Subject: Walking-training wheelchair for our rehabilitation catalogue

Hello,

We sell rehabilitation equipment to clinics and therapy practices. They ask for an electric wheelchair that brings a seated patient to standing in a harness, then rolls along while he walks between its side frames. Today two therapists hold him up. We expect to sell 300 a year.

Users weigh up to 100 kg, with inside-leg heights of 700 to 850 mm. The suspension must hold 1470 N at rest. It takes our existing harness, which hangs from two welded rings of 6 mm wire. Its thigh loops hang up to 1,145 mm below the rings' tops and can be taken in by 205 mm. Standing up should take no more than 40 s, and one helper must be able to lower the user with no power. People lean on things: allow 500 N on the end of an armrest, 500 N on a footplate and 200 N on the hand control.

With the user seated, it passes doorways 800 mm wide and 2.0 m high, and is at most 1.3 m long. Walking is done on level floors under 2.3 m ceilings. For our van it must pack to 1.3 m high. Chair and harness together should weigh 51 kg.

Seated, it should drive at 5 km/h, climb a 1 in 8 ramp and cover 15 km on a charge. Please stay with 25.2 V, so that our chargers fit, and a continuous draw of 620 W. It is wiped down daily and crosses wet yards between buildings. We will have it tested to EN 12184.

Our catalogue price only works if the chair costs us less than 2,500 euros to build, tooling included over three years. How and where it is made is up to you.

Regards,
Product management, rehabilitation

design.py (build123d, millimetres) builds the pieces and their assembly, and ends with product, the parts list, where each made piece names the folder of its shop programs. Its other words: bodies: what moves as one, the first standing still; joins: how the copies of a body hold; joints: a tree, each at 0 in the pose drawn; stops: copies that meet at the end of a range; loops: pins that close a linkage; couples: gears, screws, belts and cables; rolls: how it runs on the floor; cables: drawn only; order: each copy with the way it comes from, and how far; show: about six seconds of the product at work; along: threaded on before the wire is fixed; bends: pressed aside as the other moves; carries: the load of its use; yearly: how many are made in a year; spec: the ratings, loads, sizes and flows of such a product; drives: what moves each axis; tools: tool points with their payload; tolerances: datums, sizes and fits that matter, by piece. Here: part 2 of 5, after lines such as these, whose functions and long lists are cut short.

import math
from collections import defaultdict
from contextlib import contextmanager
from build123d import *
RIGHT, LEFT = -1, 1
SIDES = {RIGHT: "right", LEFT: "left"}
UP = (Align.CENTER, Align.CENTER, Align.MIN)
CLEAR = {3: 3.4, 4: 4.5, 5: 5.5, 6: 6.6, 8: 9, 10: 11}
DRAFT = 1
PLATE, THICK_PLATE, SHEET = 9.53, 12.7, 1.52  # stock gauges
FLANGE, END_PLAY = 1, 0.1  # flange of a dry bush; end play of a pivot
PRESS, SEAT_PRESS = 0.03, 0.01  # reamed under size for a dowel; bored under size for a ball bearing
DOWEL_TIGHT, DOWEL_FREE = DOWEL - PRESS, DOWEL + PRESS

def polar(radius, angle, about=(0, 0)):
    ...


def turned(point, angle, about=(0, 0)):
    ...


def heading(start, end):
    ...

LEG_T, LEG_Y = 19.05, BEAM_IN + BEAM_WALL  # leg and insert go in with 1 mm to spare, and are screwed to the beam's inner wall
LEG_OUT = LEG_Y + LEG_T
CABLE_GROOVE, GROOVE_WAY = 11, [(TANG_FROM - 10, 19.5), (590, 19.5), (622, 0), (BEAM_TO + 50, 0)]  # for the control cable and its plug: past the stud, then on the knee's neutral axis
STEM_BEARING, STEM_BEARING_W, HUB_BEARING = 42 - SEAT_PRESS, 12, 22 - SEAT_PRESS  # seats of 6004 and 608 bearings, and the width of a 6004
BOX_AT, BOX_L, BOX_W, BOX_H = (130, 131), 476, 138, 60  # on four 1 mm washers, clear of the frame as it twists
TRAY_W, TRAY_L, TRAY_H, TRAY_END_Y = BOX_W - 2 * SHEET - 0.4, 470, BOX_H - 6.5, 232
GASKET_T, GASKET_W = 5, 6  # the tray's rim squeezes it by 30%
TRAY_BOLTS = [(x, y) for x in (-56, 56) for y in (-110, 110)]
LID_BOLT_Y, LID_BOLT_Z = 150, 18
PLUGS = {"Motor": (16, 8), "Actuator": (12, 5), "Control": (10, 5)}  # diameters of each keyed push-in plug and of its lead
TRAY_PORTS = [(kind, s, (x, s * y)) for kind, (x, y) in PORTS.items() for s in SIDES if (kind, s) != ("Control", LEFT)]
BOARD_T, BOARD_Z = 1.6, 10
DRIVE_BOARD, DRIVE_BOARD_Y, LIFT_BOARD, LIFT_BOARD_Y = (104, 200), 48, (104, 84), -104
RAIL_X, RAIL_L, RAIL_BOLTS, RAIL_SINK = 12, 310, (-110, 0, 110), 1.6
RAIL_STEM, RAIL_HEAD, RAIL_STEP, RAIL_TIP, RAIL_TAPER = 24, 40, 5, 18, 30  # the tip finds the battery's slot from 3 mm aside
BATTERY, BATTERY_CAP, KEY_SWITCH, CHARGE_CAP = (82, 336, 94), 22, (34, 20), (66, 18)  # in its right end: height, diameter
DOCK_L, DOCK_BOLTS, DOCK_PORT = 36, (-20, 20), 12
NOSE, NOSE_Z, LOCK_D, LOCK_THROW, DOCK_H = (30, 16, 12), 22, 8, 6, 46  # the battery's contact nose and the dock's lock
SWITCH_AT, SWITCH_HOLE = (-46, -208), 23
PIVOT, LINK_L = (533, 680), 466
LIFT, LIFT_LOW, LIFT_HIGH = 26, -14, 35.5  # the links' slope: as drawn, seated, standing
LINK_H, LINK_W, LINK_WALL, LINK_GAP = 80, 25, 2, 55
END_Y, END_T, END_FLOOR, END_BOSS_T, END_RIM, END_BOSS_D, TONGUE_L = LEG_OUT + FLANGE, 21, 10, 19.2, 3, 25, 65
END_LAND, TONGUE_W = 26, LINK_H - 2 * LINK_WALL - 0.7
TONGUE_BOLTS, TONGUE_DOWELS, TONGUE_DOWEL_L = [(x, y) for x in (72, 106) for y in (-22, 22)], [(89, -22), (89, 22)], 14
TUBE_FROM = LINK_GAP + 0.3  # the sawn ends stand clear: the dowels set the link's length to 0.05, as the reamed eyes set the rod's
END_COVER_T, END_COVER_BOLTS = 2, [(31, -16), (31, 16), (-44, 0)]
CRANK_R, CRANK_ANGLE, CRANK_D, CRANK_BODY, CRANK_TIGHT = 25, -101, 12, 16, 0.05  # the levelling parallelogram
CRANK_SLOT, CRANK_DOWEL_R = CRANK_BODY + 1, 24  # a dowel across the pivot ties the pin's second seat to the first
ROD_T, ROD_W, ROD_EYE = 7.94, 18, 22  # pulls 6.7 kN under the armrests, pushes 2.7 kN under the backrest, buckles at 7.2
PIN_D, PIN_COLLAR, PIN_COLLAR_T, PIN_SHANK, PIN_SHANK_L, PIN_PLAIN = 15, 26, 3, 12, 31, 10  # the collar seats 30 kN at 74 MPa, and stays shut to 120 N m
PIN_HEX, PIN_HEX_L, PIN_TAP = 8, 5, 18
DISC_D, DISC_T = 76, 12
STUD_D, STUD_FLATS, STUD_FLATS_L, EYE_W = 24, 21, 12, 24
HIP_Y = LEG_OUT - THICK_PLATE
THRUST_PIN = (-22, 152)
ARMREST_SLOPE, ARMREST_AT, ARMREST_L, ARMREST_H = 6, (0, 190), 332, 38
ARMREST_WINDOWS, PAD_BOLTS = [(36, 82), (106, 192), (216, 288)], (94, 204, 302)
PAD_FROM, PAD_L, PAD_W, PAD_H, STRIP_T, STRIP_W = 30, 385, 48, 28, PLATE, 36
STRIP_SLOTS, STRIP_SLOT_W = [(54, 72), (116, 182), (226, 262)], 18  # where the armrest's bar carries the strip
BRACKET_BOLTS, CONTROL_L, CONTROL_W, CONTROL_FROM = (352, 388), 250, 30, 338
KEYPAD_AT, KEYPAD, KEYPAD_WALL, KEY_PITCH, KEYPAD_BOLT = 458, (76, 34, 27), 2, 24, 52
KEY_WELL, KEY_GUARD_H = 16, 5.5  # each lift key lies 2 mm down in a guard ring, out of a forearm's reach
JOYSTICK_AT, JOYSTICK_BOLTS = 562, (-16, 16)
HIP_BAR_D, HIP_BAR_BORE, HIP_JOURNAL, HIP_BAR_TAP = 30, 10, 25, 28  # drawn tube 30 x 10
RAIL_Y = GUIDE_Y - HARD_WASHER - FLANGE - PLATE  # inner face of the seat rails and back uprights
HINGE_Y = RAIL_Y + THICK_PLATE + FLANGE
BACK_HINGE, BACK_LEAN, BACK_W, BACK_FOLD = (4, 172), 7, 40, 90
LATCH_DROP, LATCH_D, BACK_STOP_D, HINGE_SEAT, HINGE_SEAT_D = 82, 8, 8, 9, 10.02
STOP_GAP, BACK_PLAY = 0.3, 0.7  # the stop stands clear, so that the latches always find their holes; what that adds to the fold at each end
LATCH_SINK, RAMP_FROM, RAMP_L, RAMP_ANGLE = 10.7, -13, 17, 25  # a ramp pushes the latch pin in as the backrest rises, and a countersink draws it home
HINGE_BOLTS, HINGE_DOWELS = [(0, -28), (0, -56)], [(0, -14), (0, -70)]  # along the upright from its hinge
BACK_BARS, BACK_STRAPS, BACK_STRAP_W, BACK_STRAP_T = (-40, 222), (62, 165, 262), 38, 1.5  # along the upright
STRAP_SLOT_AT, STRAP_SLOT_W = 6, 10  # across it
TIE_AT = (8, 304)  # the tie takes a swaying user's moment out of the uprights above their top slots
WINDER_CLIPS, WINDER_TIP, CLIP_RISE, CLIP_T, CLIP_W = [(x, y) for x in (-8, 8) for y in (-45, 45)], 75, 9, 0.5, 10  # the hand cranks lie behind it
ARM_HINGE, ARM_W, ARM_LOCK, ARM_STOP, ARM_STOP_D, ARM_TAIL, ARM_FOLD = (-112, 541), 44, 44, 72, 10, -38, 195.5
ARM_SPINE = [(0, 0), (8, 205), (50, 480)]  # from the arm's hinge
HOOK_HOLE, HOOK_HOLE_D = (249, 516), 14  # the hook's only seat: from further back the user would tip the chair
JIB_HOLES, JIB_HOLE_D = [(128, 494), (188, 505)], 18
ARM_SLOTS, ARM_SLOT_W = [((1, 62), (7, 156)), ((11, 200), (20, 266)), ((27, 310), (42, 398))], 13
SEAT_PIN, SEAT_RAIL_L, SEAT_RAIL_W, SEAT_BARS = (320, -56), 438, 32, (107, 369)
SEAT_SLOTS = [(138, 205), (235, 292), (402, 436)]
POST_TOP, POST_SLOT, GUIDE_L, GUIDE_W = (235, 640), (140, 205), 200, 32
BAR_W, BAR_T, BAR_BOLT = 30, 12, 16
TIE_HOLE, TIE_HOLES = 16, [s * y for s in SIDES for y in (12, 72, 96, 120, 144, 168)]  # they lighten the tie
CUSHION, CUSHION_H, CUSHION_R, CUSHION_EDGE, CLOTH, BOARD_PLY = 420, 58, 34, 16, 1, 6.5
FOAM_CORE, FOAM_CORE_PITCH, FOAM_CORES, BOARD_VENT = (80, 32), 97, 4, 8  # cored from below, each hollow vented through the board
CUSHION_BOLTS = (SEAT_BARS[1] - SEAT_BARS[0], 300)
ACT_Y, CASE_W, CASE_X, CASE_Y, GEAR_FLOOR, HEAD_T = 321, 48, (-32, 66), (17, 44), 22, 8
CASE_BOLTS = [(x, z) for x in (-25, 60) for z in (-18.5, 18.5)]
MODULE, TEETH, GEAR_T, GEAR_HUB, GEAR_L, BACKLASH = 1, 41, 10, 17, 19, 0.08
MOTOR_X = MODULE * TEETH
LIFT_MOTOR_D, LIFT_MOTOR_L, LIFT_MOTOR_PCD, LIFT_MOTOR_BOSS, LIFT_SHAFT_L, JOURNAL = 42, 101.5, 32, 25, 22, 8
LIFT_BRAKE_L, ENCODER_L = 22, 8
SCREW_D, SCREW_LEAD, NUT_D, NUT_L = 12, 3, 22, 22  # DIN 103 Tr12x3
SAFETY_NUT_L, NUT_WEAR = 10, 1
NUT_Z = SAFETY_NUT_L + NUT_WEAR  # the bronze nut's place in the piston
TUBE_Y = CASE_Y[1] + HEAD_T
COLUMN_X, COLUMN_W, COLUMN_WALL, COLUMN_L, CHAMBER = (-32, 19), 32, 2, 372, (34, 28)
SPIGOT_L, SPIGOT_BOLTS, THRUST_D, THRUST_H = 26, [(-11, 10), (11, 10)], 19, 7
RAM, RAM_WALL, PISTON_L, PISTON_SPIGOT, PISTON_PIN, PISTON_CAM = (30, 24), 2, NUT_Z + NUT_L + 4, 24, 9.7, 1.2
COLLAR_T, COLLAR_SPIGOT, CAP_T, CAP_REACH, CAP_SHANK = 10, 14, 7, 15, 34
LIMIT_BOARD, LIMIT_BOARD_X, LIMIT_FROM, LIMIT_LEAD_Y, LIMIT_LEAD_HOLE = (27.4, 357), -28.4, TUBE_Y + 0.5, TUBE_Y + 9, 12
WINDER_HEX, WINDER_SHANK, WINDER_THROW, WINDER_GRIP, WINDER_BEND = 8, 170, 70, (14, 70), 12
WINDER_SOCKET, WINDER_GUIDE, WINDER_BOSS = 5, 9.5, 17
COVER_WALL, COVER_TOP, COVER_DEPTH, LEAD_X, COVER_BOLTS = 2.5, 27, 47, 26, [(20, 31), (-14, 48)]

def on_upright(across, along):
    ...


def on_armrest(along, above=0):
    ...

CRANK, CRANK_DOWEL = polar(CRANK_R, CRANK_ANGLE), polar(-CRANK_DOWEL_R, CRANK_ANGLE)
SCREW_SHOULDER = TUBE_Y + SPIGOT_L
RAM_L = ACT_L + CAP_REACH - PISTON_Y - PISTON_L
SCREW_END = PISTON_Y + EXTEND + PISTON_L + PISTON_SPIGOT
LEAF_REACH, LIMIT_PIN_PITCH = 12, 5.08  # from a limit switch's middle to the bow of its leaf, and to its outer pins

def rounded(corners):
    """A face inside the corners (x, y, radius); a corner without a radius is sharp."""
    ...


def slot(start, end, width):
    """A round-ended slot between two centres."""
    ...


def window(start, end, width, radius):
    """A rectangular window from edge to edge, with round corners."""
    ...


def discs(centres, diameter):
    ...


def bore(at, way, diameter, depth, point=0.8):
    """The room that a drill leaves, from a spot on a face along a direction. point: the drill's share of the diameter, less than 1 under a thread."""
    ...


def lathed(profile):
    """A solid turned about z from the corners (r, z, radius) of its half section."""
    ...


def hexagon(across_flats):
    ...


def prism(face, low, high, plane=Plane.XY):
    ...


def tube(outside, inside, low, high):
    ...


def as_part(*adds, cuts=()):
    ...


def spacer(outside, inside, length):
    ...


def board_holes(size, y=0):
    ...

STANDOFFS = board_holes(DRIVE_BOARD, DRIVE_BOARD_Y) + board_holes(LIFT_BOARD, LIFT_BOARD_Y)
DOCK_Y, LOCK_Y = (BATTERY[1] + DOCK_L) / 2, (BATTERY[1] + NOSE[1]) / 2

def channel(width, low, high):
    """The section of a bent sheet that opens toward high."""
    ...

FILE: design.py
def make_box_tray():
    with BuildPart() as tray:
        with BuildSketch(Plane.XZ):
            add(channel(TRAY_W, 0, TRAY_H))
        extrude(amount=TRAY_L / 2, both=True)
        with BuildSketch():
            add(discs(TRAY_BOLTS, CLEAR[5]) + discs(STANDOFFS, 4.2))
            add([face for kind, _, at in TRAY_PORTS for face in discs([at], PLUGS[kind][0] + 0.2)])
        extrude(amount=SHEET, mode=Mode.SUBTRACT)
        add([bore((-BOX_W, y, LID_BOLT_Z), (1, 0, 0), 5.4, 2 * BOX_W) for y in (-LID_BOLT_Y, LID_BOLT_Y)], mode=Mode.SUBTRACT)
    return tray.part


def make_tray_end():
    """Closes the channel; z runs along the box."""
    half = TRAY_W / 2 - SHEET
    with BuildPart() as end:
        with BuildSketch():
            add(rounded([(-half, SHEET, SHEET), (half, SHEET, SHEET), (half, TRAY_H), (-half, TRAY_H)]))
        extrude(amount=SHEET)
    return end.part


RIM_OUTSIDE, RIM_INSIDE = ([(a * (TRAY_W / 2 - inset), b * (TRAY_L / 2 - inset), 2) for a, b in ((-1, -1), (1, -1), (1, 1), (-1, 1))] for inset in (0, GASKET_W))


def box_frame(thickness):
    with BuildPart() as frame:
        with BuildSketch():
            add(rounded(RIM_OUTSIDE))
            add(rounded(RIM_INSIDE), mode=Mode.SUBTRACT)
        extrude(amount=thickness)
    return frame.part


def make_tray_rim():
    return box_frame(SHEET)


def make_lid_gasket():
    """Closed-cell EPDM foam."""
    return box_frame(GASKET_T)


LID_GAP, LID_RELIEF = 1, 2 * SHEET + 0.6
LID_HOLES = {6.4: [(RAIL_X, y) for y in RAIL_BOLTS], CLEAR[5]: [(RAIL_X + x, DOCK_Y) for x in DOCK_BOLTS], DOCK_PORT: [(RAIL_X, DOCK_Y)], SWITCH_HOLE: [SWITCH_AT]}


def make_box_lid():
    with BuildPart() as lid:
        with BuildSketch(Plane.XZ):
            add(channel(BOX_W, BOX_H, LID_GAP))
        extrude(amount=BOX_L / 2 - LID_RELIEF, both=True)
        with BuildSketch(Plane.YZ):
            add(channel(BOX_L, BOX_H, LID_GAP))
        extrude(amount=BOX_W / 2 - LID_RELIEF, both=True)
        with BuildSketch(Plane.XY.offset(BOX_H)):
            add([face for d, centres in LID_HOLES.items() for face in discs(centres, d)])
        extrude(amount=-SHEET, mode=Mode.SUBTRACT)
        add([bore((-BOX_W, y, LID_BOLT_Z), (1, 0, 0), CLEAR[4], 2 * BOX_W) for y in (-LID_BOLT_Y, LID_BOLT_Y)], mode=Mode.SUBTRACT)
    return lid.part


def circuit_board(size, holes):
    with BuildPart() as board:
        with BuildSketch():
            Rectangle(*size)
            if holes:
                add(discs(holes, 3.2), mode=Mode.SUBTRACT)
        extrude(amount=BOARD_T)
    return board.part


def make_drive_board():
    return circuit_board(DRIVE_BOARD, board_holes(DRIVE_BOARD))


def make_lift_board():
    return circuit_board(LIFT_BOARD, board_holes(LIFT_BOARD))


def rail_section(play=0):
    half = [(RAIL_STEM / 2 + play, 0), (RAIL_STEM / 2 + play, RAIL_STEP - play), (RAIL_HEAD / 2 + play, RAIL_STEP - play), (RAIL_HEAD / 2 + play, 2 * RAIL_STEP + play)]
    return half + [(-x, z) for x, z in reversed(half)]


RAIL_PLAN = [(s * x, y) for s in SIDES for x, y in ((RAIL_TIP / 2, -RAIL_L / 2), (RAIL_HEAD / 2, RAIL_TAPER - RAIL_L / 2), (RAIL_HEAD / 2, RAIL_L / 2))[::s]]


def make_battery_rail():
    """The battery meets its -y end, which is tapered and bevelled."""
    with BuildPart() as rail:
        with BuildSketch(Plane.XZ):
            add(rounded(rail_section()))
        extrude(amount=RAIL_L / 2, both=True)
        add(prism(rounded(RAIL_PLAN), 0, 2 * RAIL_STEP), mode=Mode.INTERSECT)
        split(bisect_by=Plane((0, -RAIL_L / 2, 0), z_dir=(0, 1, -1)))
        with Locations(*[(0, y, 2 * RAIL_STEP) for y in RAIL_BOLTS]):
            CounterSinkHole(CLEAR[5] / 2, 5.7 + RAIL_SINK, counter_sink_angle=90)
    return rail.part


def make_battery():
    """Bought: 42 cells and their protection board in a case with contact nose, gauge, key switch and capped charging socket. Its rail slot is open at the nose's end only, so it can't go on reversed."""
    width, length, high = BATTERY
    with BuildPart() as case:
        with Locations((0, 0, 0.3)):
            Box(width, length, high, align=UP)
        fillet(case.edges().filter_by(Axis.Y).group_by(Axis.Z)[-1], 16)
        fillet(case.faces().sort_by(Axis.Y)[0].outer_wire().edges().filter_by(lambda e: e.center().Z > 1), 4)
        add(prism(rounded(rail_section(0.25)), -length, RAIL_L / 2 + 2, Plane.XZ), mode=Mode.SUBTRACT)
        with Locations((0, (length + NOSE[1]) / 2, NOSE_Z)):
            Box(*NOSE, align=UP)
        add(bore((0, LOCK_Y, NOSE_Z + NOSE[2]), (0, 0, -1), LOCK_D + 0.3, LOCK_THROW, False), mode=Mode.SUBTRACT)
        add([bore((0, -length / 2, z), (0, -1, 0), d, 4, False) for z, d in (CHARGE_CAP, KEY_SWITCH)])
        with BuildSketch(Plane.YZ):  # the key
            with Locations((-length / 2 - 13, KEY_SWITCH[0])):
                RectangleRounded(20, 22, 7)
                with Locations((-5, 0)):
                    Circle(2, mode=Mode.SUBTRACT)
        extrude(amount=1.2, both=True)
        with BuildSketch(*[Plane.XZ.offset(s * (length / 2 - BATTERY_CAP)) for s in SIDES]):  # seams of the end caps
            add(window((0, 0), (0, high + 5), width + 5, 0))
            add(rounded([(0.6 - width / 2, 0), (width / 2 - 0.6, 0), (width / 2 - 0.6, high - 0.3, 15.4), (0.6 - width / 2, high - 0.3, 15.4)]), mode=Mode.SUBTRACT)
        extrude(amount=0.5, both=True, mode=Mode.SUBTRACT)
        add(prism(window((-26, 0), (26, 0), 80, 8), high - 0.7, high + 1), mode=Mode.SUBTRACT)  # gauge and label field
    return case.part


def make_battery_bolt():
    """A push lock: pressed down into the battery's nose, it springs up when its key is turned."""
    return as_part(tube(LOCK_D, 0, NOSE_Z + NOSE[2] - LOCK_THROW + 1, DOCK_H), tube(16, 0, DOCK_H, DOCK_H + 8), cuts=[prism(window((-3.5, 0), (3.5, 0), 1.6, 0), DOCK_H + 2, DOCK_H + 8)])


def make_battery_dock():
    with BuildPart() as dock:
        Box(64, DOCK_L, DOCK_H, align=UP)
        fillet(dock.edges().filter_by(Axis.Y).group_by(Axis.Z)[-1], 8)
        with Locations((0, (NOSE[1] - DOCK_L) / 2, NOSE_Z - 0.3)):
            Box(*[size + 0.6 for size in NOSE], align=UP, mode=Mode.SUBTRACT)
        add(bore((0, LOCK_Y - DOCK_Y, DOCK_H), (0, 0, -1), LOCK_D + 0.1, DOCK_H - NOSE_Z - 2, False), mode=Mode.SUBTRACT)
        add([bore((x, 0, 0), (0, 0, 1), 5, 12, False) for x in DOCK_BOLTS] + [bore((0, 0, 0), (0, 0, 1), DOCK_PORT, 14, False)], mode=Mode.SUBTRACT)
    return dock.part


def make_main_switch():
    return as_part(lathed([(0, -17), (SWITCH_HOLE / 2 - 0.1, -17), (SWITCH_HOLE / 2 - 0.1, -SHEET - 4), (SWITCH_HOLE / 2 + 0.5, -SHEET), (SWITCH_HOLE / 2 - 0.1, -SHEET), (SWITCH_HOLE / 2 - 0.1, 0), (13, 0), (13, 2.2), (9.6, 2.2), (9.6, 4.5, 2), (0, 4.5)]))


# ---------------------------------------------------------------- lift links
def make_link_tube():
    """x from the front pivot; z runs outward from its inner face."""
    with BuildPart() as link:
        with BuildSketch(Plane.YZ.offset(TUBE_FROM)):
            with Locations((0, LINK_W / 2)):
                RectangleRounded(LINK_H, LINK_W, LINK_WALL)
                Rectangle(LINK_H - 2 * LINK_WALL, LINK_W - 2 * LINK_WALL, mode=Mode.SUBTRACT)
        extrude(amount=LINK_L - 2 * TUBE_FROM)
        for d, centres in ((CLEAR[6], TONGUE_BOLTS), (DOWEL_TIGHT, TONGUE_DOWELS)):
            add([bore((at, y, 0), (0, 0, 1), d, 5) for x, y in centres for at in (x, LINK_L - x)], mode=Mode.SUBTRACT)
    return link.part


def link_nose(half, back):
    return [(-back, -half), (half, -half, half), (half, half, half), (-back, half)]


CRANK_SWING = (LIFT_HIGH - LIFT_LOW) / 2 + 1.5


def make_link_end():
    """About its pivot, the tongue toward -x, z outward. The crank pin swings in one of two curved slots, whose ends catch the link when an actuator is unpinned; the piece serves all four corners."""
    with BuildPart() as end:
        with BuildSketch():
            add(rounded(link_nose(LINK_H / 2, LINK_GAP)))
        extrude(amount=END_T)
        with BuildSketch(Plane.XY.offset(END_T)):
            add(rounded(link_nose(LINK_H / 2 - END_RIM, LINK_GAP + 1)))
            add(window((END_LAND, 0), (LINK_H, 0), LINK_H, 0), mode=Mode.SUBTRACT)
            fillet(vertices().group_by(Axis.X)[-1], 6)
            add(discs([(0, 0)], END_BOSS_D) + discs(END_COVER_BOLTS[2:], 9), mode=Mode.SUBTRACT)
        extrude(amount=END_FLOOR - END_T, mode=Mode.SUBTRACT)
        with BuildSketch():
            add(window((-LINK_GAP, 0), (-LINK_GAP - TONGUE_L, 0), TONGUE_W, 0))
            add(discs([(-LINK_GAP - 3.5, s * TONGUE_W / 2) for s in SIDES], 6.99), mode=Mode.SUBTRACT)  # the cutter's run-out, which clears the tube's end
        extrude(amount=END_FLOOR)
        add([tube(END_BOSS_D + 1, 0, END_BOSS_T, END_T), tube(PIN_COLLAR + 1, 0, 0, PIN_COLLAR_T)], mode=Mode.SUBTRACT)
        with BuildSketch():
            for way in (90, -90):
                SlotArc(Edge.make_circle(CRANK_R, start_angle=way - CRANK_SWING, end_angle=way + CRANK_SWING), CRANK_SLOT)
            add(discs([(0, 0)], PIN_D + 2) + discs([(-x, y) for x, y in TONGUE_BOLTS], 6) + discs([(-x, y) for x, y in TONGUE_DOWELS], DOWEL_TIGHT) + [slot((-78, 0), (-102, 0), 22)])
        extrude(amount=END_T, mode=Mode.SUBTRACT)
        add([bore((*p, END_T), (0, 0, -1), 3, 10) for p in END_COVER_BOLTS], mode=Mode.SUBTRACT)
    return end.part


LINK_COVER, COVER_SLOT, COVER_EYE = [(*c[:2], c[2] - 0.1 if c[2:] else 1) for c in link_nose(LINK_H / 2, LINK_GAP - 0.2)], ((-22, 22), (6, 22), CABLE_GROOVE), 19


def make_link_cover():
    with BuildPart() as cover:
        with BuildSketch():
            add(rounded(LINK_COVER))
            add(discs(END_COVER_BOLTS, CLEAR[3]) + discs([(0, 0)], COVER_EYE) + [slot(*COVER_SLOT)], mode=Mode.SUBTRACT)
        extrude(amount=END_COVER_T)
    return cover.part


def make_levelling_rod():
    with BuildPart() as rod:
        with BuildSketch():
            add([window((0, 0), (LINK_L, 0), ROD_W, 0), *discs([(0, 0), (LINK_L, 0)], ROD_EYE)])
            fillet([v for v in vertices() if abs(abs(v.Y) - ROD_W / 2) < 0.01], 15)
            add(discs([(0, 0), (LINK_L, 0)], CRANK_D + 2), mode=Mode.SUBTRACT)
        extrude(amount=ROD_T)
    return rod.part


PIN_TOP = END_BOSS_T + 2 * FLANGE + END_PLAY


def make_pivot_pin():
    """z = 0 is the collar's face, which seats on the horn or hip plate; M12 below the plain shank. It is tightened before the link goes on."""
    r, shank = PIN_D / 2 - 0.015, PIN_SHANK / 2 - 0.01
    with BuildPart() as pin:
        add(lathed([(0, PIN_TOP), (r - 0.6, PIN_TOP), (r, PIN_TOP - 0.6), (r, PIN_COLLAR_T), (PIN_COLLAR / 2, PIN_COLLAR_T), (PIN_COLLAR / 2, 0), (shank, 0), (shank, 1 - PIN_SHANK_L), (shank - 1, -PIN_SHANK_L), (0, -PIN_SHANK_L)]))
        add([prism(hexagon(PIN_HEX), PIN_TOP - PIN_HEX_L, PIN_TOP), bore((0, 0, PIN_TOP), (0, 0, -1), PIN_HEX + 0.2, PIN_HEX_L + 1.5, 1), bore((0, 0, PIN_TOP), (0, 0, -1), 6, PIN_TAP)], mode=Mode.SUBTRACT)
    return pin.part


def make_pivot_disc():
    """The nut of a front pivot, and the crank pin's second seat; x points to that pin."""
    with BuildPart() as disc:
        add(lathed([(PIN_SHANK / 2, 0), (DISC_D / 2, 0), (DISC_D / 2, DISC_T - 2), (DISC_D / 2 - 2, DISC_T), (PIN_SHANK / 2, DISC_T)]))
        with BuildSketch():
            add(discs([(CRANK_R, 0)], CRANK_BODY) + discs([(-CRANK_DOWEL_R, 0)], DOWEL_TIGHT))
        extrude(amount=DISC_T, mode=Mode.SUBTRACT)
    return disc.part


CRANK_JOURNAL = END_T - END_FLOOR - 0.1


def crank_pin(grip):
    """z = 0 is the shoulder under the rod's bush. The journal is f7; the body is pressed through both its seats."""
    r, body, end = CRANK_D / 2 - 0.013, (CRANK_BODY + CRANK_TIGHT) / 2, -grip - FLANGE - END_FLOOR
    with BuildPart() as pin:
        add(lathed([(0, CRANK_JOURNAL), (r - 0.5, CRANK_JOURNAL), (r, CRANK_JOURNAL - 0.5), (r, 0), (body, 0), (body, end + 1.5), (body - 0.5, end), (0, end)]))
    return pin.part


def make_link_crank_pin():
    return crank_pin(LEG_T + DISC_T)


def make_hip_crank_pin():
    return crank_pin(2 * THICK_PLATE)


STUD_L, STUD_JOURNAL = ACT_Y - EYE_W / 2 - FLANGE - LEG_OUT, EYE_W + 2 * FLANGE + END_PLAY


def make_actuator_stud():
    """Stands out from the leg's tang or the hip plate; held by its flats, it is drawn tight by an M10 screw from inside."""
    r, top = PIN_D / 2 - 0.015, STUD_L + STUD_JOURNAL
    with BuildPart() as stud:
        add(lathed([(0, 0), (STUD_D / 2 - 0.3, 0), (STUD_D / 2, 0.3), (STUD_D / 2, STUD_L - 0.5), (STUD_D / 2 - 0.5, STUD_L), (r, STUD_L), (r, top - 0.6), (r - 0.6, top), (0, top)]))
        add([prism(window((s * STUD_FLATS / 2, 0), (s * STUD_D, 0), STUD_D, 0), STUD_L - STUD_FLATS_L, STUD_L) for s in SIDES], mode=Mode.SUBTRACT)
        add([bore((0, 0, 0), (0, 0, 1), 10, 24), bore((0, 0, top), (0, 0, -1), 6, 16)], mode=Mode.SUBTRACT)
    return stud.part


# ---------------------------------------------------------------- lift actuator
EYE_R, ALONG, BACK = 16, (0, 1, 0), (0, -1, 0)
SECTION = Plane(origin=(0, 0, 0), x_dir=(1, 0, 0), z_dir=ALONG)  # sections across the actuator's axis
CASE_OUTLINE = window((CASE_X[0], 0), (CASE_X[1], 0), CASE_W, 4)
MOTOR_BOLTS = [polar(LIFT_MOTOR_PCD / 2, 45 + 90 * k, (MOTOR_X, 0)) for k in range(4)]


def make_gear_case():
    """The boss beside its eye guides the hand crank, and keeps the hand's force off the motor's shaft."""
    with BuildPart() as case:
        add(prism(CASE_OUTLINE, *CASE_Y, SECTION))
        with BuildSketch(SECTION.offset(CASE_Y[0])):
            RectangleRounded(2 * EYE_R, EYE_W, 2)
            add(discs([(MOTOR_X, 0)], WINDER_BOSS))
        extrude(amount=-CASE_Y[0] - EYE_R)
        with BuildSketch(SECTION.offset(CASE_Y[1])):
            add(discs([(0, 0), (MOTOR_X, 0)], MODULE * (TEETH + 2) + 1.5))
        extrude(amount=GEAR_FLOOR - CASE_Y[1], mode=Mode.SUBTRACT)
        Cylinder(PIN_D / 2 + 1, CASE_W, mode=Mode.SUBTRACT)
        add([bore((x, CASE_Y[1], z), BACK, CLEAR[4], 30) for x, z in CASE_BOLTS], mode=Mode.SUBTRACT)
        add(bore((MOTOR_X, -EYE_R, 0), ALONG, WINDER_GUIDE, EYE_R + GEAR_FLOOR, False), mode=Mode.SUBTRACT)
        add([bore((*COVER_BOLTS[0], s * CASE_W / 2), (0, 0, -s), 3, 9) for s in SIDES], mode=Mode.SUBTRACT)
    return case.part


def make_bearing_head():
    """Lid of the gear case: it carries the motor, both screw bearings and the column."""
    top = TUBE_Y + SPIGOT_L
    with BuildPart() as head:
        add(prism(CASE_OUTLINE, CASE_Y[1], TUBE_Y, SECTION))
        with BuildSketch(SECTION.offset(TUBE_Y)):
            RectangleRounded(CHAMBER[0] - 0.2, CHAMBER[1] - 0.2, 2)
        extrude(amount=SPIGOT_L)
        add([bore((0, top, 0), BACK, THRUST_D, THRUST_H, False), bore((0, top, 0), BACK, 14, 40), bore((0, CASE_Y[1], 0), ALONG, HUB_BEARING, 7, False)], mode=Mode.SUBTRACT)
        add([bore((MOTOR_X, TUBE_Y, 0), BACK, LIFT_MOTOR_BOSS + 0.1, 10)] + [bore((x, TUBE_Y, z), BACK, CLEAR[4], 10) for x, z in MOTOR_BOLTS], mode=Mode.SUBTRACT)
        add([bore((x, TUBE_Y, z), BACK, 4, 10) for x, z in CASE_BOLTS], mode=Mode.SUBTRACT)
        add([bore((x, TUBE_Y + y, -CHAMBER[1] / 2), (0, 0, 1), 4, CHAMBER[1]) for x, y in SPIGOT_BOLTS], mode=Mode.SUBTRACT)
        add([bore((*COVER_BOLTS[1], s * CASE_W / 2), (0, 0, -s), 3, 9) for s in SIDES], mode=Mode.SUBTRACT)
    return head.part


def gear_outline():
    """Involute teeth of 20 degrees, one centred on x."""
    pitch = MODULE * TEETH / 2
    base, edges = pitch * math.cos(math.radians(20)), []

    def half_tooth(r):
        roll = lambda radius: math.tan(a := math.acos(min(base / radius, 1))) - a
        return math.degrees((math.pi * MODULE / 2 - BACKLASH) / (2 * pitch) + roll(pitch) - roll(r))

    radii = (pitch - 1.25 * MODULE, pitch, pitch + MODULE)
    for k in range(TEETH):
        rise, fall = ([polar(r, 360 * k / TEETH + way * half_tooth(r)) for r in radii] for way in (-1, 1))
        following = polar(radii[0], 360 * (k + 1) / TEETH - half_tooth(radii[0]))
        edges += [Edge.make_three_point_arc(*rise), Edge.make_line(rise[2], fall[2]), Edge.make_three_point_arc(*fall[::-1]), Edge.make_line(fall[0], following)]
    return Face(Wire(edges))


GEAR_SCREW = GEAR_T + 4


def make_spur_gear():
    """On the motor it takes a set screw, and the hand crank in its hexagon socket; on the lead screw a cross pin, which also carries the pull of a seated user, up to 800 N."""
    with BuildPart() as gear:
        add([prism(gear_outline(), 0, GEAR_T), tube(GEAR_HUB, 0, GEAR_T, GEAR_L - 1), tube(10.4, 0, GEAR_L - 1, GEAR_L)])
        add([tube(JOURNAL, 0, 0, GEAR_L), bore((GEAR_HUB / 2, 0, GEAR_SCREW), (-1, 0, 0), 5, 6)], mode=Mode.SUBTRACT)
        add([prism(hexagon(WINDER_HEX + 0.1), 0, WINDER_SOCKET), tube(WINDER_HEX + 0.3, 0, 0, WINDER_SOCKET + 0.5)], mode=Mode.SUBTRACT)
        add(bore((0, -GEAR_HUB, GEAR_SCREW), (0, 1, 0), 3, 2 * GEAR_HUB), mode=Mode.SUBTRACT)
    return gear.part


def make_lift_motor():
    """Bought: planetary gearbox and motor behind the face z = 0."""
    r = LIFT_MOTOR_D / 2
    body = lathed([(JOURNAL / 2 + 0.05, 7), (JOURNAL / 2 + 0.05, -2.5), (LIFT_MOTOR_BOSS / 2, -2.5), (LIFT_MOTOR_BOSS / 2, 0), (r, 0), (r, 41.5), (r - 0.1, 41.5), (r - 0.1, LIFT_MOTOR_L, 1), (0, LIFT_MOTOR_L), (0, 7)])
    return as_part(body, cuts=[bore((x - MOTOR_X, y, 0), (0, 0, 1), 4, 8, False) for x, y in MOTOR_BOLTS])


def make_lift_brake():
    """On the motor's tail, with the Hall encoder behind it. Springs close it whenever its coil is off."""
    r, end = LIFT_MOTOR_D / 2, LIFT_BRAKE_L + ENCODER_L
    return as_part(lathed([(0, 0), (r, 0, 1), (r, LIFT_BRAKE_L, 1), (r - 2, LIFT_BRAKE_L), (r - 2, end, 1), (0, end)]))


GEAR_Y = CASE_Y[1] - GEAR_L - 0.2


def make_lift_motor_shaft():
    end = TUBE_Y - LIFT_SHAFT_L
    return as_part(tube(JOURNAL - 0.01, 0, end, TUBE_Y + 6.9), cuts=[prism(window((JOURNAL / 2 - 1, 0), (JOURNAL, 0), JOURNAL, 0), end, end + 16)])


def make_lead_screw():
    """Bought with its ends machined; the thread is drawn plain"""
    holes = [bore((0, 0, SCREW_END), (0, 0, -1), 5, 14, False), bore((0, -JOURNAL, GEAR_Y + GEAR_SCREW), (0, 1, 0), 3, 2 * JOURNAL)]
    return as_part(tube(JOURNAL - 0.01, 0, GEAR_Y + 1, SCREW_SHOULDER), tube(SCREW_D - 0.1, 0, SCREW_SHOULDER, SCREW_END), cuts=holes)


def make_lead_nut():
    """Two spring pins cross its flanks: they hold it against turning and against being pulled out."""
    return as_part(tube(NUT_D, SCREW_D, 0, NUT_L), cuts=[bore((x, -NUT_D, NUT_L / 2), (0, 1, 0), 3, 2 * NUT_D) for x in (-PISTON_PIN, PISTON_PIN)])


def make_safety_nut():
    """It rides unloaded under the bronze nut, held against turning by two pins in long grooves, and carries the ram if that nut's thread wears through."""
    grooves = [prism(slot((x, SAFETY_NUT_L / 2 - NUT_WEAR), (x, SAFETY_NUT_L / 2 + NUT_WEAR), 3.1), -NUT_D, NUT_D, Plane.XZ) for x in (-PISTON_PIN, PISTON_PIN)]
    return as_part(tube(NUT_D - 0.2, SCREW_D, 0, SAFETY_NUT_L), cuts=grooves)


def make_thrust_race():
    return as_part(tube(THRUST_D, JOURNAL + 0.6, 0, 4.9))


def make_thrust_washer():
    return as_part(tube(THRUST_D - 0.6, JOURNAL, 4.9, THRUST_H))


def make_overrun_stop():
    """On the screw's end: it steadies the screw in the ram and stops the piston."""
    return spacer(RAM[1] - 2 * RAM_WALL - 0.6, CLEAR[5], 6)


def column_void():
    a, b, back, rib = CHAMBER[0] / 2, CHAMBER[1] / 2, COLUMN_X[0] + COLUMN_WALL, LIMIT_BOARD_X + BOARD_T + 0.2
    half = [(a, b), (-a, b), (-a, 6), (-a - 2, 6), (-a - 2, b), (rib + 1.6, b), (rib + 1.6, b - 2), (rib, b - 2), (rib, b), (LIMIT_BOARD_X - 0.1, b), (LIMIT_BOARD_X - 0.1, b - 2), (back, b - 2)]
    return half + [(x, -z) for x, z in reversed(half)]


COLUMN_SKIN = [(x, s * z) for s, run in ((1, 1), (-1, -1)) for x, z in ((COLUMN_X[1], COLUMN_W / 2 - 1.5), (COLUMN_X[1] - 1.5, COLUMN_W / 2), (COLUMN_X[0] + 1.5, COLUMN_W / 2), (COLUMN_X[0], COLUMN_W / 2 - 1.5))[::run]]
COLUMN_TOP = TUBE_Y + COLUMN_L
COLLAR_BOLT = COLUMN_TOP - COLLAR_SPIGOT / 2

def make_column():
    """The outer tube: an extrusion with the piston's chamber and a channel for the limit switches."""
    with BuildPart() as column:
        with BuildSketch(SECTION.offset(TUBE_Y)):
            add(rounded(COLUMN_SKIN))
            add(rounded(column_void()), mode=Mode.SUBTRACT)
        extrude(amount=COLUMN_L)
        add([bore((x, TUBE_Y + y, -COLUMN_W), (0, 0, 1), CLEAR[4], 2 * COLUMN_W) for x, y in SPIGOT_BOLTS], mode=Mode.SUBTRACT)
        add([bore((COLUMN_X[0], COLLAR_BOLT, 0), (1, 0, 0), CLEAR[4], 4), bore((COLUMN_X[0], LIMIT_LEAD_Y, 0), (1, 0, 0), LIMIT_LEAD_HOLE, 2.2, False)], mode=Mode.SUBTRACT)
    return column.part


def make_limit_board():
    return circuit_board(LIMIT_BOARD, [])


def make_limit_switch():
    """Bought; it stands on z = 0 with its length along y. Its three pins, cropped 1 mm behind the board, are left out"""
    return as_part(prism(window((0, -6.4), (0, 6.4), 5.8, 0), 0, 6.5))


def make_switch_lever():
    """The switch's bowed leaf, which the piston presses."""
    return as_part(prism(rounded([(-6, 6.5), (-4.5, 6.5), (7, 8.3), (LEAF_REACH, 10.6), (15, 9.4), (15, 9.7), (LEAF_REACH, 10.9), (6.9, 8.6)]), -1.6, 1.6, Plane.YZ))


NUT_PINS, RAM_PINS = ([(x, y) for x in (-PISTON_PIN, PISTON_PIN) for y in heights] for heights in ((SAFETY_NUT_L / 2, NUT_Z + NUT_L / 2), (PISTON_L + PISTON_SPIGOT / 2,)))


def make_piston():
    """Holds both nuts, slides in the column and carries the ram; the rib on its back presses each limit switch in by 2."""
    a, b = CHAMBER[0] / 2 - 0.15, CHAMBER[1] / 2 - 0.15
    half = [(a, b, 2), (-a, b, 2), (-a, 5.5, 6), (-a - PISTON_CAM, 2.5)]
    with BuildPart() as piston:
        with BuildSketch(SECTION):
            add(rounded(half + [(x, -z, *r) for x, z, *r in reversed(half)]))
        extrude(amount=PISTON_L)
        with BuildSketch(SECTION.offset(PISTON_L)):
            RectangleRounded(RAM[0] - 2 * RAM_WALL - 0.2, RAM[1] - 2 * RAM_WALL - 0.2, 2)
        extrude(amount=PISTON_SPIGOT)
        add([bore((0, 0, 0), ALONG, NUT_D, NUT_Z + NUT_L, False), bore((0, 0, 0), ALONG, SCREW_D + 1, PISTON_L + PISTON_SPIGOT + 1)], mode=Mode.SUBTRACT)
        add([bore((*p, -RAM[1]), (0, 0, 1), 3, 2 * RAM[1]) for p in NUT_PINS + RAM_PINS], mode=Mode.SUBTRACT)
    return piston.part


def make_ram():
    with BuildPart() as ram:
        with BuildSketch(SECTION):
            RectangleRounded(*RAM, RAM_WALL + 0.4)
            Rectangle(RAM[0] - 2 * RAM_WALL, RAM[1] - 2 * RAM_WALL, mode=Mode.SUBTRACT)
        extrude(amount=RAM_L)
        add([bore((x, PISTON_SPIGOT / 2, -RAM[1]), (0, 0, 1), 3, 2 * RAM[1]) for x in (-PISTON_PIN, PISTON_PIN)], mode=Mode.SUBTRACT)
        add(bore((0, RAM_L - CAP_REACH, -RAM[1]), (0, 0, 1), PIN_D + 2, 2 * RAM[1]), mode=Mode.SUBTRACT)
    return ram.part


def make_ram_cap():
    """About the top pin; the two bushes pass through the ram's walls and lock it in."""
    with BuildPart() as cap:
        with BuildSketch(SECTION.offset(CAP_REACH)):
            RectangleRounded(RAM[0] + 2, RAM[1] + 1, 3)
        extrude(amount=CAP_T)
        with BuildSketch(SECTION.offset(CAP_REACH)):
            RectangleRounded(RAM[0] - 2 * RAM_WALL - 0.2, RAM[1] - 2 * RAM_WALL - 0.2, 2)
        extrude(amount=-CAP_SHANK)
        Cylinder(PIN_D / 2 + 1, CASE_W, mode=Mode.SUBTRACT)
    return cap.part


COLLAR_LUG = (COLUMN_X[0] + COLUMN_WALL + 0.1, -22)


def make_collar():
    """Guides the ram at the column's mouth, y = 0."""
    with BuildPart() as collar:
        with BuildSketch(SECTION):
            add(window((COLUMN_X[0] - 1, 0), (COLUMN_X[1] + 1, 0), COLUMN_W + 2, 3))
        extrude(amount=COLLAR_T)
        with BuildSketch(SECTION):
            RectangleRounded(CHAMBER[0] - 0.2, CHAMBER[1] - 0.2, 2)
            add(window((COLLAR_LUG[0], 0), (COLLAR_LUG[1], 0), 22, 2))
        extrude(amount=-COLLAR_SPIGOT)
        with BuildSketch(SECTION):
            RectangleRounded(RAM[0] + 0.3, RAM[1] + 0.3, 2.5)
        extrude(amount=COLLAR_SPIGOT, both=True, mode=Mode.SUBTRACT)
        add(bore((COLLAR_LUG[0], -COLLAR_SPIGOT / 2, 0), (1, 0, 0), 4, 9), mode=Mode.SUBTRACT)
    return collar.part


COVER_OUTLINE = [(-20, -36, 34), (70, -36, 44), (70, 189, 12), (22, 191, 10), (-6, 198, 14), (-62, 158, 6), (-46, 132, 20), (8, 118, 22), (8, 70, 14), (-54, 70, 10), (-60, 0, 30)]


def cover_body(side):
    with BuildPart() as body:
        with BuildSketch(Plane.XY.offset(COVER_TOP)):
            add(rounded(COVER_OUTLINE))
        extrude(amount=-COVER_DEPTH, taper=-DRAFT)
        fillet(body.faces().sort_by(Axis.Z)[-1].edges(), 3)
        with Locations(*[(*p, COVER_TOP) for p in COVER_BOLTS]):
            CounterSinkHole(CLEAR[3] / 2, 3.4, depth=COVER_TOP - CASE_W / 2, counter_sink_angle=90)
        if side == LEFT:
            mirror(about=Plane.XY, mode=Mode.REPLACE)
    return body.part


def actuator_cover(side):
    """The hooked black shell over gear case and motor; the right one's face is at +z."""
    rim, (back, front), crown = COVER_TOP - COVER_DEPTH - 1, (COLUMN_X[0] - 1, COLUMN_X[1] + 1), COLUMN_W / 2 + 0.7
    with BuildPart() as cover:
        add(cover_body(RIGHT))
        with BuildSketch(Plane.XY.offset(CASE_W / 2)):
            add(rounded(COVER_OUTLINE))
            offset(amount=-COVER_WALL)
        extrude(amount=-COVER_DEPTH, taper=-DRAFT, mode=Mode.SUBTRACT)
        with BuildSketch(Plane.XZ.offset(-TUBE_Y)):  # the column passes
            add(rounded([(back - 1, rim), (front + 1, rim), (front, crown), (back, crown)]))
        extrude(amount=-COLUMN_L, mode=Mode.SUBTRACT)
        with BuildSketch(Plane.XZ.offset(EYE_R)):  # the lead leaves, and the hand crank enters
            add(rounded([(LEAD_X - 5.5, rim), (MOTOR_X + 7, rim), (MOTOR_X + 6, 6, 6), (LEAD_X - 4.5, 6, 6)]))
        extrude(amount=30, mode=Mode.SUBTRACT)
        if side == LEFT:
            mirror(about=Plane.XY, mode=Mode.REPLACE)
    return cover.part


def make_actuator_cover_right():
    return actuator_cover(RIGHT)


def make_actuator_cover_left():
    return actuator_cover(LEFT)


# ---------------------------------------------------------------- back frame
STOP_REACH = (BACK_W + BACK_STOP_D) / 2 + STOP_GAP
LATCH, BACK_STOP = on_upright(0, -LATCH_DROP), on_upright(STOP_REACH, -STOP_REACH)


def make_hip_plate():
    """Hip plate and armrest bar in one, about the hip pivot."""
    with BuildPart() as plate:
        with BuildSketch():
            add(rounded([(-38, -42, 34), (34, -42, 34), (*on_armrest(30, -ARMREST_H), 10), (*on_armrest(ARMREST_L - 6, -ARMREST_H), 14), (*on_armrest(ARMREST_L, 0), 4), (*on_armrest(-46, 0), 10)]))
            add([window(on_armrest(a, -ARMREST_H / 2), on_armrest(b, -ARMREST_H / 2), 19, 6) for a, b in ARMREST_WINDOWS], mode=Mode.SUBTRACT)
            add(rounded([(-24, 48, 7), (20, 48, 7), (18, 72, 7), (-8, 100, 10), (-27, 112, 7)]), mode=Mode.SUBTRACT)
            add(discs([(0, 0)], PIN_SHANK) + discs([CRANK], CRANK_BODY) + discs([CRANK_DOWEL], DOWEL_TIGHT) + discs([THRUST_PIN], CLEAR[10]), mode=Mode.SUBTRACT)
            add(discs([on_upright(*p) for p in HINGE_BOLTS], CLEAR[8]) + discs([on_upright(*p) for p in HINGE_DOWELS], DOWEL_FREE), mode=Mode.SUBTRACT)
        extrude(amount=THICK_PLATE)
        add([bore((*on_armrest(x), THICK_PLATE / 2), (*polar(1, ARMREST_SLOPE - 90), 0), CLEAR[5], ARMREST_H + 2, False) for x in PAD_BOLTS], mode=Mode.SUBTRACT)
    return plate.part


HIP_SHOULDER = RAIL_Y - 1.5 - END_PLAY


def make_hip_bar():
    """Joins both hip plates; the seat rails turn on its ends."""
    r = HIP_JOURNAL / 2 - 0.02
    half = [(HIP_BAR_D / 2, HIP_SHOULDER), (r, HIP_SHOULDER), (r, HIP_Y - 0.6), (r - 0.6, HIP_Y), (HIP_BAR_BORE / 2, HIP_Y)]
    with BuildPart() as bar:
        add(lathed(half + [(x, -z) for x, z in reversed(half)]))
        add([bore((0, 0, s * HIP_Y), (0, 0, -s), PIN_SHANK, HIP_BAR_TAP) for s in SIDES], mode=Mode.SUBTRACT)
    return bar.part


def make_hip_spacer():
    return spacer(HIP_BAR_D, HIP_JOURNAL + 0.1, HIP_Y - THICK_PLATE - RAIL_Y - 10 - END_PLAY)


def make_crank_lug():
    """Behind the hip plate: it centres the plate on the hip bar, and doubles the crank pin's grip."""
    with BuildPart() as lug:
        with BuildSketch():
            add(slot((8 - CRANK_DOWEL_R, 0), (CRANK_R - 3, 0), HIP_JOURNAL + 11))
            add(discs([(0, 0)], HIP_JOURNAL) + discs([(CRANK_R, 0)], CRANK_BODY) + discs([(-CRANK_DOWEL_R, 0)], DOWEL_TIGHT), mode=Mode.SUBTRACT)
        extrude(amount=THICK_PLATE)
    return lug.part


HINGE_T, RAMP_END, RAMP_TOP = HIP_Y - HINGE_Y, RAMP_FROM - RAMP_L, -52
RAMP_DROP = RAMP_L * math.tan(math.radians(RAMP_ANGLE))
HINGE_SECTION = [(RAMP_END, RAMP_DROP), (RAMP_FROM, 0), (BACK_W, 0), (BACK_W, HINGE_T), (RAMP_FROM, HINGE_T), (RAMP_END, HINGE_T - RAMP_DROP)]  # seen from below


def make_hinge_block():
    """In the upright's frame, about the backrest's hinge. The screw's shoulder enters a seat; with seat, ramp and countersink in each face, the block serves both sides."""
    stop, foot = STOP_REACH, -LATCH_DROP - 13
    with BuildPart() as block:
        with BuildSketch():
            add(rounded([(RAMP_FROM, 14, 12), (16, 14, 12), (stop + 11, -stop, 14), (14, foot, 12), (RAMP_END, foot, 10), (RAMP_END, RAMP_TOP - 14, 8), (RAMP_FROM, RAMP_TOP, 10)]))
            add(discs([(0, 0), *HINGE_BOLTS], 8) + discs([(stop, -stop)], BACK_STOP_D - PRESS) + discs(HINGE_DOWELS, DOWEL_TIGHT), mode=Mode.SUBTRACT)
        extrude(amount=HINGE_T)
        add(prism(rounded(HINGE_SECTION), -BACK_W, -foot + 1, Plane.XZ), mode=Mode.INTERSECT)
        add([tube(HINGE_SEAT_D, 0, z, z + HINGE_SEAT) for z in (0, HINGE_T - HINGE_SEAT)], mode=Mode.SUBTRACT)
        with Locations((0, -LATCH_DROP, HINGE_T), Location((0, -LATCH_DROP, 0), (180, 0, 0))):
            CounterSinkHole((LATCH_D + 0.1) / 2, LATCH_SINK / 2, counter_sink_angle=90)
    return block.part


def on_arm_tail(along, across=0):
    return turned((along, across), ARM_TAIL, ARM_HINGE)


def bar_bolts(x, y, angle=0):
    return [turned((d, 0), angle, (x, y)) for d in (-BAR_BOLT / 2, BAR_BOLT / 2)]


BACK_BAR_X = BACK_W / 2 - BAR_T / 2
BACK_BAR_BOLTS = [on_upright(*p) for at in [*[(BACK_BAR_X - 3, y) for y in BACK_BARS], TIE_AT] for p in bar_bolts(*at, 90)]


def back_upright(side):
    """About the hip pivot; the bars' screws are sunk in its outer face, which passes the hinge block."""
    half = BACK_W / 2
    with BuildPart() as upright:
        with BuildSketch():
            add(rounded([(*on_upright(-half, -LATCH_DROP - 18), 16), (*on_upright(half, -LATCH_DROP - 18), 16), (*on_upright(half, 320), 50), (*on_arm_tail(-22, 22), 21), (*on_arm_tail(-22, -22), 21), (*on_upright(-half, 298), 30)]))
            add([slot(*[on_upright(STRAP_SLOT_AT, y + s * BACK_STRAP_W / 2) for s in SIDES], STRAP_SLOT_W) for y in BACK_STRAPS], mode=Mode.SUBTRACT)
            add(discs([BACK_HINGE, ARM_HINGE], 12) + discs([LATCH], 16) + discs([on_arm_tail(ARM_LOCK)], 8.2) + discs([on_arm_tail(ARM_STOP, -ARM_STOP_D / 2)], ARM_STOP_D - PRESS), mode=Mode.SUBTRACT)
        extrude(amount=THICK_PLATE)
        with Locations(Plane.XY.offset(THICK_PLATE) if side == RIGHT else Plane.XY.rotated((180, 0, 0))):
            with Locations(*[(x, -side * y) for x, y in BACK_BAR_BOLTS]):
                CounterSinkHole(CLEAR[6] / 2, 6.8, counter_sink_angle=90)
    return upright.part


def make_back_upright_right():
    return back_upright(RIGHT)


def make_back_upright_left():
    return back_upright(LEFT)


def make_overhead_arm():
    """About its hinge. The tail's nose lies on the stop pin, which takes the user's weight off the lock pin."""
    half, (_, bow, top), tip = ARM_W / 2, ARM_SPINE, HOOK_HOLE
    tail = lambda along, across, r: (*turned((along, across), ARM_TAIL), r)
    jib = lambda along, across, r: (*turned((along, across), heading(JIB_HOLES[0], tip), tip), r)
    with BuildPart() as arm:
        with BuildSketch():
            add(rounded([(-half, -9, 22), tail(ARM_STOP - 14, -half, 10), tail(ARM_STOP - 14, 0, 3), tail(ARM_STOP + 12, 0, 3), tail(ARM_STOP + 12, 18, 8), (half, 9, 14), (bow[0] + half, bow[1], 900), (top[0] + half + 4, top[1] - 18, 28),
                         jib(21, -20, 20), jib(21, 20, 20), (top[0] - half + 6, top[1] + 22, 56), (bow[0] - half, bow[1] + 4, 900)]))
            add([slot(a, b, ARM_SLOT_W) for a, b in ARM_SLOTS] + discs(JIB_HOLES, JIB_HOLE_D), mode=Mode.SUBTRACT)
            add(discs([(0, 0), HOOK_HOLE], HOOK_HOLE_D) + discs([polar(ARM_LOCK, ARM_TAIL)], 8.5), mode=Mode.SUBTRACT)
        extrude(amount=THICK_PLATE)
    return arm.part


def cross_bar(screws, size):
    """Flat bar along y between the seat rails or the uprights."""
    with BuildPart() as bar:
        Box(BAR_W, 2 * RAIL_Y, BAR_T)
        add([bore((x, s * RAIL_Y, 0), (0, -s, 0), 6, 20) for x, _ in bar_bolts(0, 0) for s in SIDES], mode=Mode.SUBTRACT)
        with Locations(*screws):
            Hole(size / 2)
    return bar.part


def make_cushion_bar():
    return cross_bar([(0, s * CUSHION_BOLTS[1] / 2) for s in SIDES], CLEAR[6])


def make_back_tie():
    with BuildPart() as tie:
        add(cross_bar(WINDER_CLIPS, 3))
        with Locations(*[(0, y) for y in TIE_HOLES]):
            Hole(TIE_HOLE / 2)
    return tie.part


def make_back_strap():
    """Bought: each end goes through an upright's slot and round its rear edge, and closes on itself."""
    front, back, t = STRAP_SLOT_AT - STRAP_SLOT_W / 2, -BACK_W / 2, BACK_STRAP_T
    with BuildPart() as strap:
        with BuildSketch(Plane.YZ):
            add(window((-RAIL_Y, front + t / 2), (RAIL_Y, front + t / 2), t, 0))
            with Locations(*[(s * (RAIL_Y + THICK_PLATE / 2), (front + back) / 2) for s in SIDES]):
                RectangleRounded(THICK_PLATE + 2 * t, front - back + 2 * t, t)
                Rectangle(THICK_PLATE, front - back, mode=Mode.SUBTRACT)
        extrude(amount=BACK_STRAP_W / 2, both=True)
    return strap.part


def make_hand_crank():
    """Bought: bent from hexagon bar, with a loose grip; its tip is z = 0."""
    (grip, length), end = WINDER_GRIP, WINDER_SHANK + WINDER_BEND + WINDER_GRIP[1]
    with BuildPart() as crank:
        with BuildLine(Plane.XZ):
            FilletPolyline((0, 0), (0, WINDER_SHANK), (WINDER_THROW, WINDER_SHANK), (WINDER_THROW, end), radius=WINDER_BEND)
        with BuildSketch():
            RegularPolygon(WINDER_HEX / 2, 6, major_radius=False, rotation=30)
        sweep()
        with Locations((WINDER_THROW, 0, end - length + 2)):
            Cylinder(grip / 2, length, align=UP)
    return crank.part


def make_crank_clip():
    """Bought: a spring clip, its jaws drawn 0.15 into the crank's flats; it stands on z = 0."""
    jaw = [(3.3, CLIP_T), (3.3, 4), (WINDER_HEX / 2 - 0.15, CLIP_RISE - 2.5), (WINDER_HEX / 2 - 0.15, CLIP_RISE + 2.5), (2.8, CLIP_RISE + 4.5), (4.5, CLIP_RISE + 7)]
    half = jaw + [(x + CLIP_T, z) for x, z in jaw[:0:-1]] + [(jaw[0][0] + CLIP_T, 0)]
    with BuildPart() as clip:
        with BuildSketch(Plane.XZ):
            add(rounded(half + [(-x, z) for x, z in reversed(half)]))
        extrude(amount=CLIP_W / 2, both=True)
        Cylinder(CLEAR[3] / 2, 4 * CLIP_T, mode=Mode.SUBTRACT)
    return clip.part


def make_pad_strip():
    """x along the armrest; tapped M5 for the armrest and for the control bracket."""
    with BuildPart() as strip:
        with BuildSketch():
            add(window((PAD_FROM + 6, 0), (PAD_FROM + PAD_L - 6, 0), STRIP_W, 10))
            add(discs([(x, 0) for x in PAD_BOLTS + BRACKET_BOLTS], 5) + [slot((a, 0), (b, 0), STRIP_SLOT_W) for a, b in STRIP_SLOTS], mode=Mode.SUBTRACT)
        extrude(amount=STRIP_T)
    return strip.part


def pad_body():
    with BuildPart() as body:
        with BuildSketch():
            add(window((PAD_FROM, 0), (PAD_FROM + PAD_L, 0), PAD_W, 16))
        extrude(amount=PAD_H, taper=3)
        fillet(body.faces().sort_by(Axis.Z)[-1].edges(), 9)
    return body.part


def make_armrest_pad():
    """Self-skinning PU foam, with a bed for the strip."""
    with BuildPart() as pad:
        add(pad_body())
        with BuildSketch():
            add(window((PAD_FROM + 5.7, 0), (PAD_FROM + PAD_L - 5.7, 0), STRIP_W + 0.6, 10))
        extrude(amount=STRIP_T, taper=2, mode=Mode.SUBTRACT)
    return pad.part


KEYPAD_BOLTS = [(KEYPAD_AT + x, 0) for x in (-KEYPAD_BOLT / 2, KEYPAD_BOLT / 2)]


def make_control_bracket():
    """Carries lift keypad and joystick; it fits under either armrest."""
    with BuildPart() as bracket:
        with BuildSketch():
            add(window((CONTROL_FROM, 0), (CONTROL_FROM + CONTROL_L, 0), CONTROL_W, 6))
            add(discs([(x, 0) for x in BRACKET_BOLTS] + [(JOYSTICK_AT + x, 0) for x in JOYSTICK_BOLTS], CLEAR[5]), mode=Mode.SUBTRACT)
            add(discs(KEYPAD_BOLTS, CLEAR[4]) + discs([(KEYPAD_AT, 0)], 10), mode=Mode.SUBTRACT)
        extrude(amount=STRIP_T)
    return bracket.part


def keypad_body():
    with BuildPart() as body:
        with BuildSketch():
            RectangleRounded(*KEYPAD[:2], 8)
        extrude(amount=KEYPAD[2], taper=DRAFT)
        fillet(body.faces().sort_by(Axis.Z)[-1].edges(), 3)
        well, foot, top = KEY_WELL / 2, KEYPAD[2], KEYPAD[2] + KEY_GUARD_H
        with Locations(*[(s * KEY_PITCH / 2, 0) for s in SIDES]):
            add(lathed([(well, foot), (well + 1.6, foot), (well + 1.4, top, 0.5), (well + 0.2, top, 0.5)]))
    return body.part


def make_keypad_case():
    length, width, high = KEYPAD
    with BuildPart() as case:
        add(keypad_body())
        with BuildSketch():
            RectangleRounded(length - 2 * KEYPAD_WALL, width - 2 * KEYPAD_WALL, 8 - KEYPAD_WALL)
        extrude(amount=high - KEYPAD_WALL, taper=DRAFT, mode=Mode.SUBTRACT)
        for x in (-KEYPAD_BOLT / 2, KEYPAD_BOLT / 2):  # screw bosses
            add(Solid.make_cone(3.6, 3.9, high - 1, Plane((x, 0, 0))))
            add(Solid.make_cone(1.7, 1.45, high - KEYPAD_WALL, Plane((x, 0, 0))), mode=Mode.SUBTRACT)
        add([bore((x, 0, high), (0, 0, -1), 12.2, 5) for x in (-KEY_PITCH / 2, KEY_PITCH / 2)], mode=Mode.SUBTRACT)
    return case.part


JOYSTICK_ROWS = [(-52, 30, 14, 34), (-44, 58, 4, 46), (-26, 76, -3, 55), (0, 80, -4, 58), (26, 78, -2, 56), (55, 74, 16, 60), (90, 68, 40, 72), (116, 56, 58, 82), (128, 30, 69, 84)]  # x, width, bottom, top
JOYSTICK_SEAM = [(-60, 26, 0), (28, 26, 60), (136, 80, 0)]
KNOB_Z, KNOB_TILT = 50, 16
KEY_PANEL, STICK_KEY, STOP_KEY_X, STOP_KEY_TRAVEL = Plane((88, 0, 66), x_dir=(1, 0, 0.36), z_dir=(-0.36, 0, 1)), (20, 10), 16, 1.5


def joystick_body(inset=0):
    with BuildPart() as body:
        for x, width, low, high in JOYSTICK_ROWS:
            with BuildSketch(Plane.YZ.offset(x)):
                with Locations((0, (low + high) / 2)):
                    RectangleRounded(width - 2 * inset, high - low - 2 * inset, min(width, high - low) * 0.4 - inset)
        loft()
    return body.part


def make_joystick_unit():
    """Bought: a Hall joystick with horn and speed keys, gauge and headlight; its foot is z = 0."""
    with BuildPart() as unit:
        with BuildSketch(Plane.XZ):  # the seam between its two shells
            add(rounded([(x, z + 0.5, r) for x, z, r in JOYSTICK_SEAM] + [(x, z - 0.5, r) for x, z, r in reversed(JOYSTICK_SEAM)]))
        seam = extrude(amount=50, both=True, mode=Mode.PRIVATE)
        add(joystick_body() - (seam - joystick_body(0.8)))
        split(bisect_by=Plane.XY.offset(1))
        add(prism(window((-26, 0), (26, 0), CONTROL_W, 6), 0, 4))
        with BuildSketch(KEY_PANEL):
            with Locations((-18, -14), (-18, 14), (0, 0)):
                SlotOverall(*STICK_KEY, rotation=90)
        extrude(amount=7.5)
        with BuildSketch(KEY_PANEL.offset(-STOP_KEY_TRAVEL)):
            with Locations((STOP_KEY_X, 0)):
                SlotOverall(STICK_KEY[0] + 0.2, STICK_KEY[1] + 0.2, rotation=90)
        extrude(amount=12, mode=Mode.SUBTRACT)
        add([Solid.make_sphere(12.1, Plane((0, 0, KNOB_Z))), Solid.make_cone(9, 17, 14, Plane((0, 0, KNOB_Z)))], mode=Mode.SUBTRACT)
        add([bore((x, 0, 0), (0, 0, 1), 5, 10, False) for x in JOYSTICK_BOLTS], mode=Mode.SUBTRACT)
    return unit.part


def make_stop_key():
    """The joystick unit's latching on and stop key. Its contact carries the supply of relay, gate drivers and brakes, so it needs no controller to stop the chair."""
    with BuildPart() as key:
        with BuildSketch():
            SlotOverall(*STICK_KEY, rotation=90)
        extrude(amount=9)
        fillet(key.faces().sort_by(Axis.Z)[-1].edges(), 1)
    return key.part


def make_joystick_knob():
    """With its rubber boot, about the gimbal's centre."""
    boot = [(5, 8), (5, 15), (18, 17, 1), (12, 21, 1), (17, 24, 1), (11, 28, 1), (20, 31, 1.5), (19, 37, 4), (8, 46, 10), (10, 74, 8), (0, 76)]
    return as_part(Solid.make_sphere(12), lathed([(0, 8), *boot]))


# ---------------------------------------------------------------- seat and cushions
def make_seat_rail():
    """About the hip pivot."""
    z, half = SEAT_PIN[1], SEAT_RAIL_W / 2
    with BuildPart() as rail:
        with BuildSketch():
            add(rounded([(-32, 0, 22), (44, z - half, 30), (SEAT_RAIL_L + half, z - half, half), (SEAT_RAIL_L + half, z + half, half), (64, z + half, 20), (2, 33, 22)]))
            add([slot((a, z), (b, z), 14) for a, b in SEAT_SLOTS] + [slot((27, -22), (50, -46), 13)], mode=Mode.SUBTRACT)
            add(discs([(0, 0)], HIP_JOURNAL + 3) + discs([SEAT_PIN], 12) + discs([p for x in SEAT_BARS for p in bar_bolts(x, z)], CLEAR[6]), mode=Mode.SUBTRACT)
        extrude(amount=PLATE)
    return rail.part


def make_seat_guide():
    """From the post's pin to the seat's pin."""
    with BuildPart() as guide:
        with BuildSketch():
            add(slot((0, 0), (GUIDE_L, 0), GUIDE_W))
            add([slot((28, 0), (84, 0), 16), slot((116, 0), (172, 0), 16)] + discs([(0, 0)], 12) + discs([(GUIDE_L, 0)], 8), mode=Mode.SUBTRACT)
        extrude(amount=PLATE)
    return guide.part


TEE_NUTS = [(a * CUSHION_BOLTS[0] / 2, b * CUSHION_BOLTS[1] / 2) for a in (-1, 1) for b in (-1, 1)]
CORE_PLACES = [(p.position.X, p.position.Y) for p in GridLocations(FOAM_CORE_PITCH, FOAM_CORE_PITCH, FOAM_CORES, FOAM_CORES)]


def make_cushion_board():
    with BuildPart() as board:
        with BuildSketch():
            RectangleRounded(CUSHION - 2 * CLOTH, CUSHION - 2 * CLOTH, CUSHION_R - CLOTH)
            add(discs(TEE_NUTS, 8), mode=Mode.SUBTRACT)
            add(discs([(math.copysign(abs(x) + FOAM_CORE[0] / 4, x), y) for x, y in CORE_PLACES], BOARD_VENT), mode=Mode.SUBTRACT)
        extrude(amount=BOARD_PLY)
    return board.part


def cushion_body(inset, low):
    with BuildPart() as body:
        with BuildSketch(Plane.XY.offset(low)):
            RectangleRounded(CUSHION - 2 * inset, CUSHION - 2 * inset, CUSHION_R - inset)
        extrude(amount=CUSHION_H - inset - low)
        fillet(body.faces().sort_by(Axis.Z)[-1].edges(), CUSHION_EDGE - inset)
    return body.part


def make_cushion_foam():
    with BuildPart() as foam:
        add(cushion_body(CLOTH, BOARD_PLY))
        with BuildSketch(Plane.XY.offset(BOARD_PLY)):
            with Locations(*CORE_PLACES):
                RectangleRounded(FOAM_CORE[0], FOAM_CORE[0], 12)
        extrude(amount=FOAM_CORE[1], taper=2, mode=Mode.SUBTRACT)
        fillet(foam.edges().filter_by_position(Axis.Z, BOARD_PLY + FOAM_CORE[1] - 0.1, BOARD_PLY + FOAM_CORE[1] + 0.1), 4)
    return foam.part
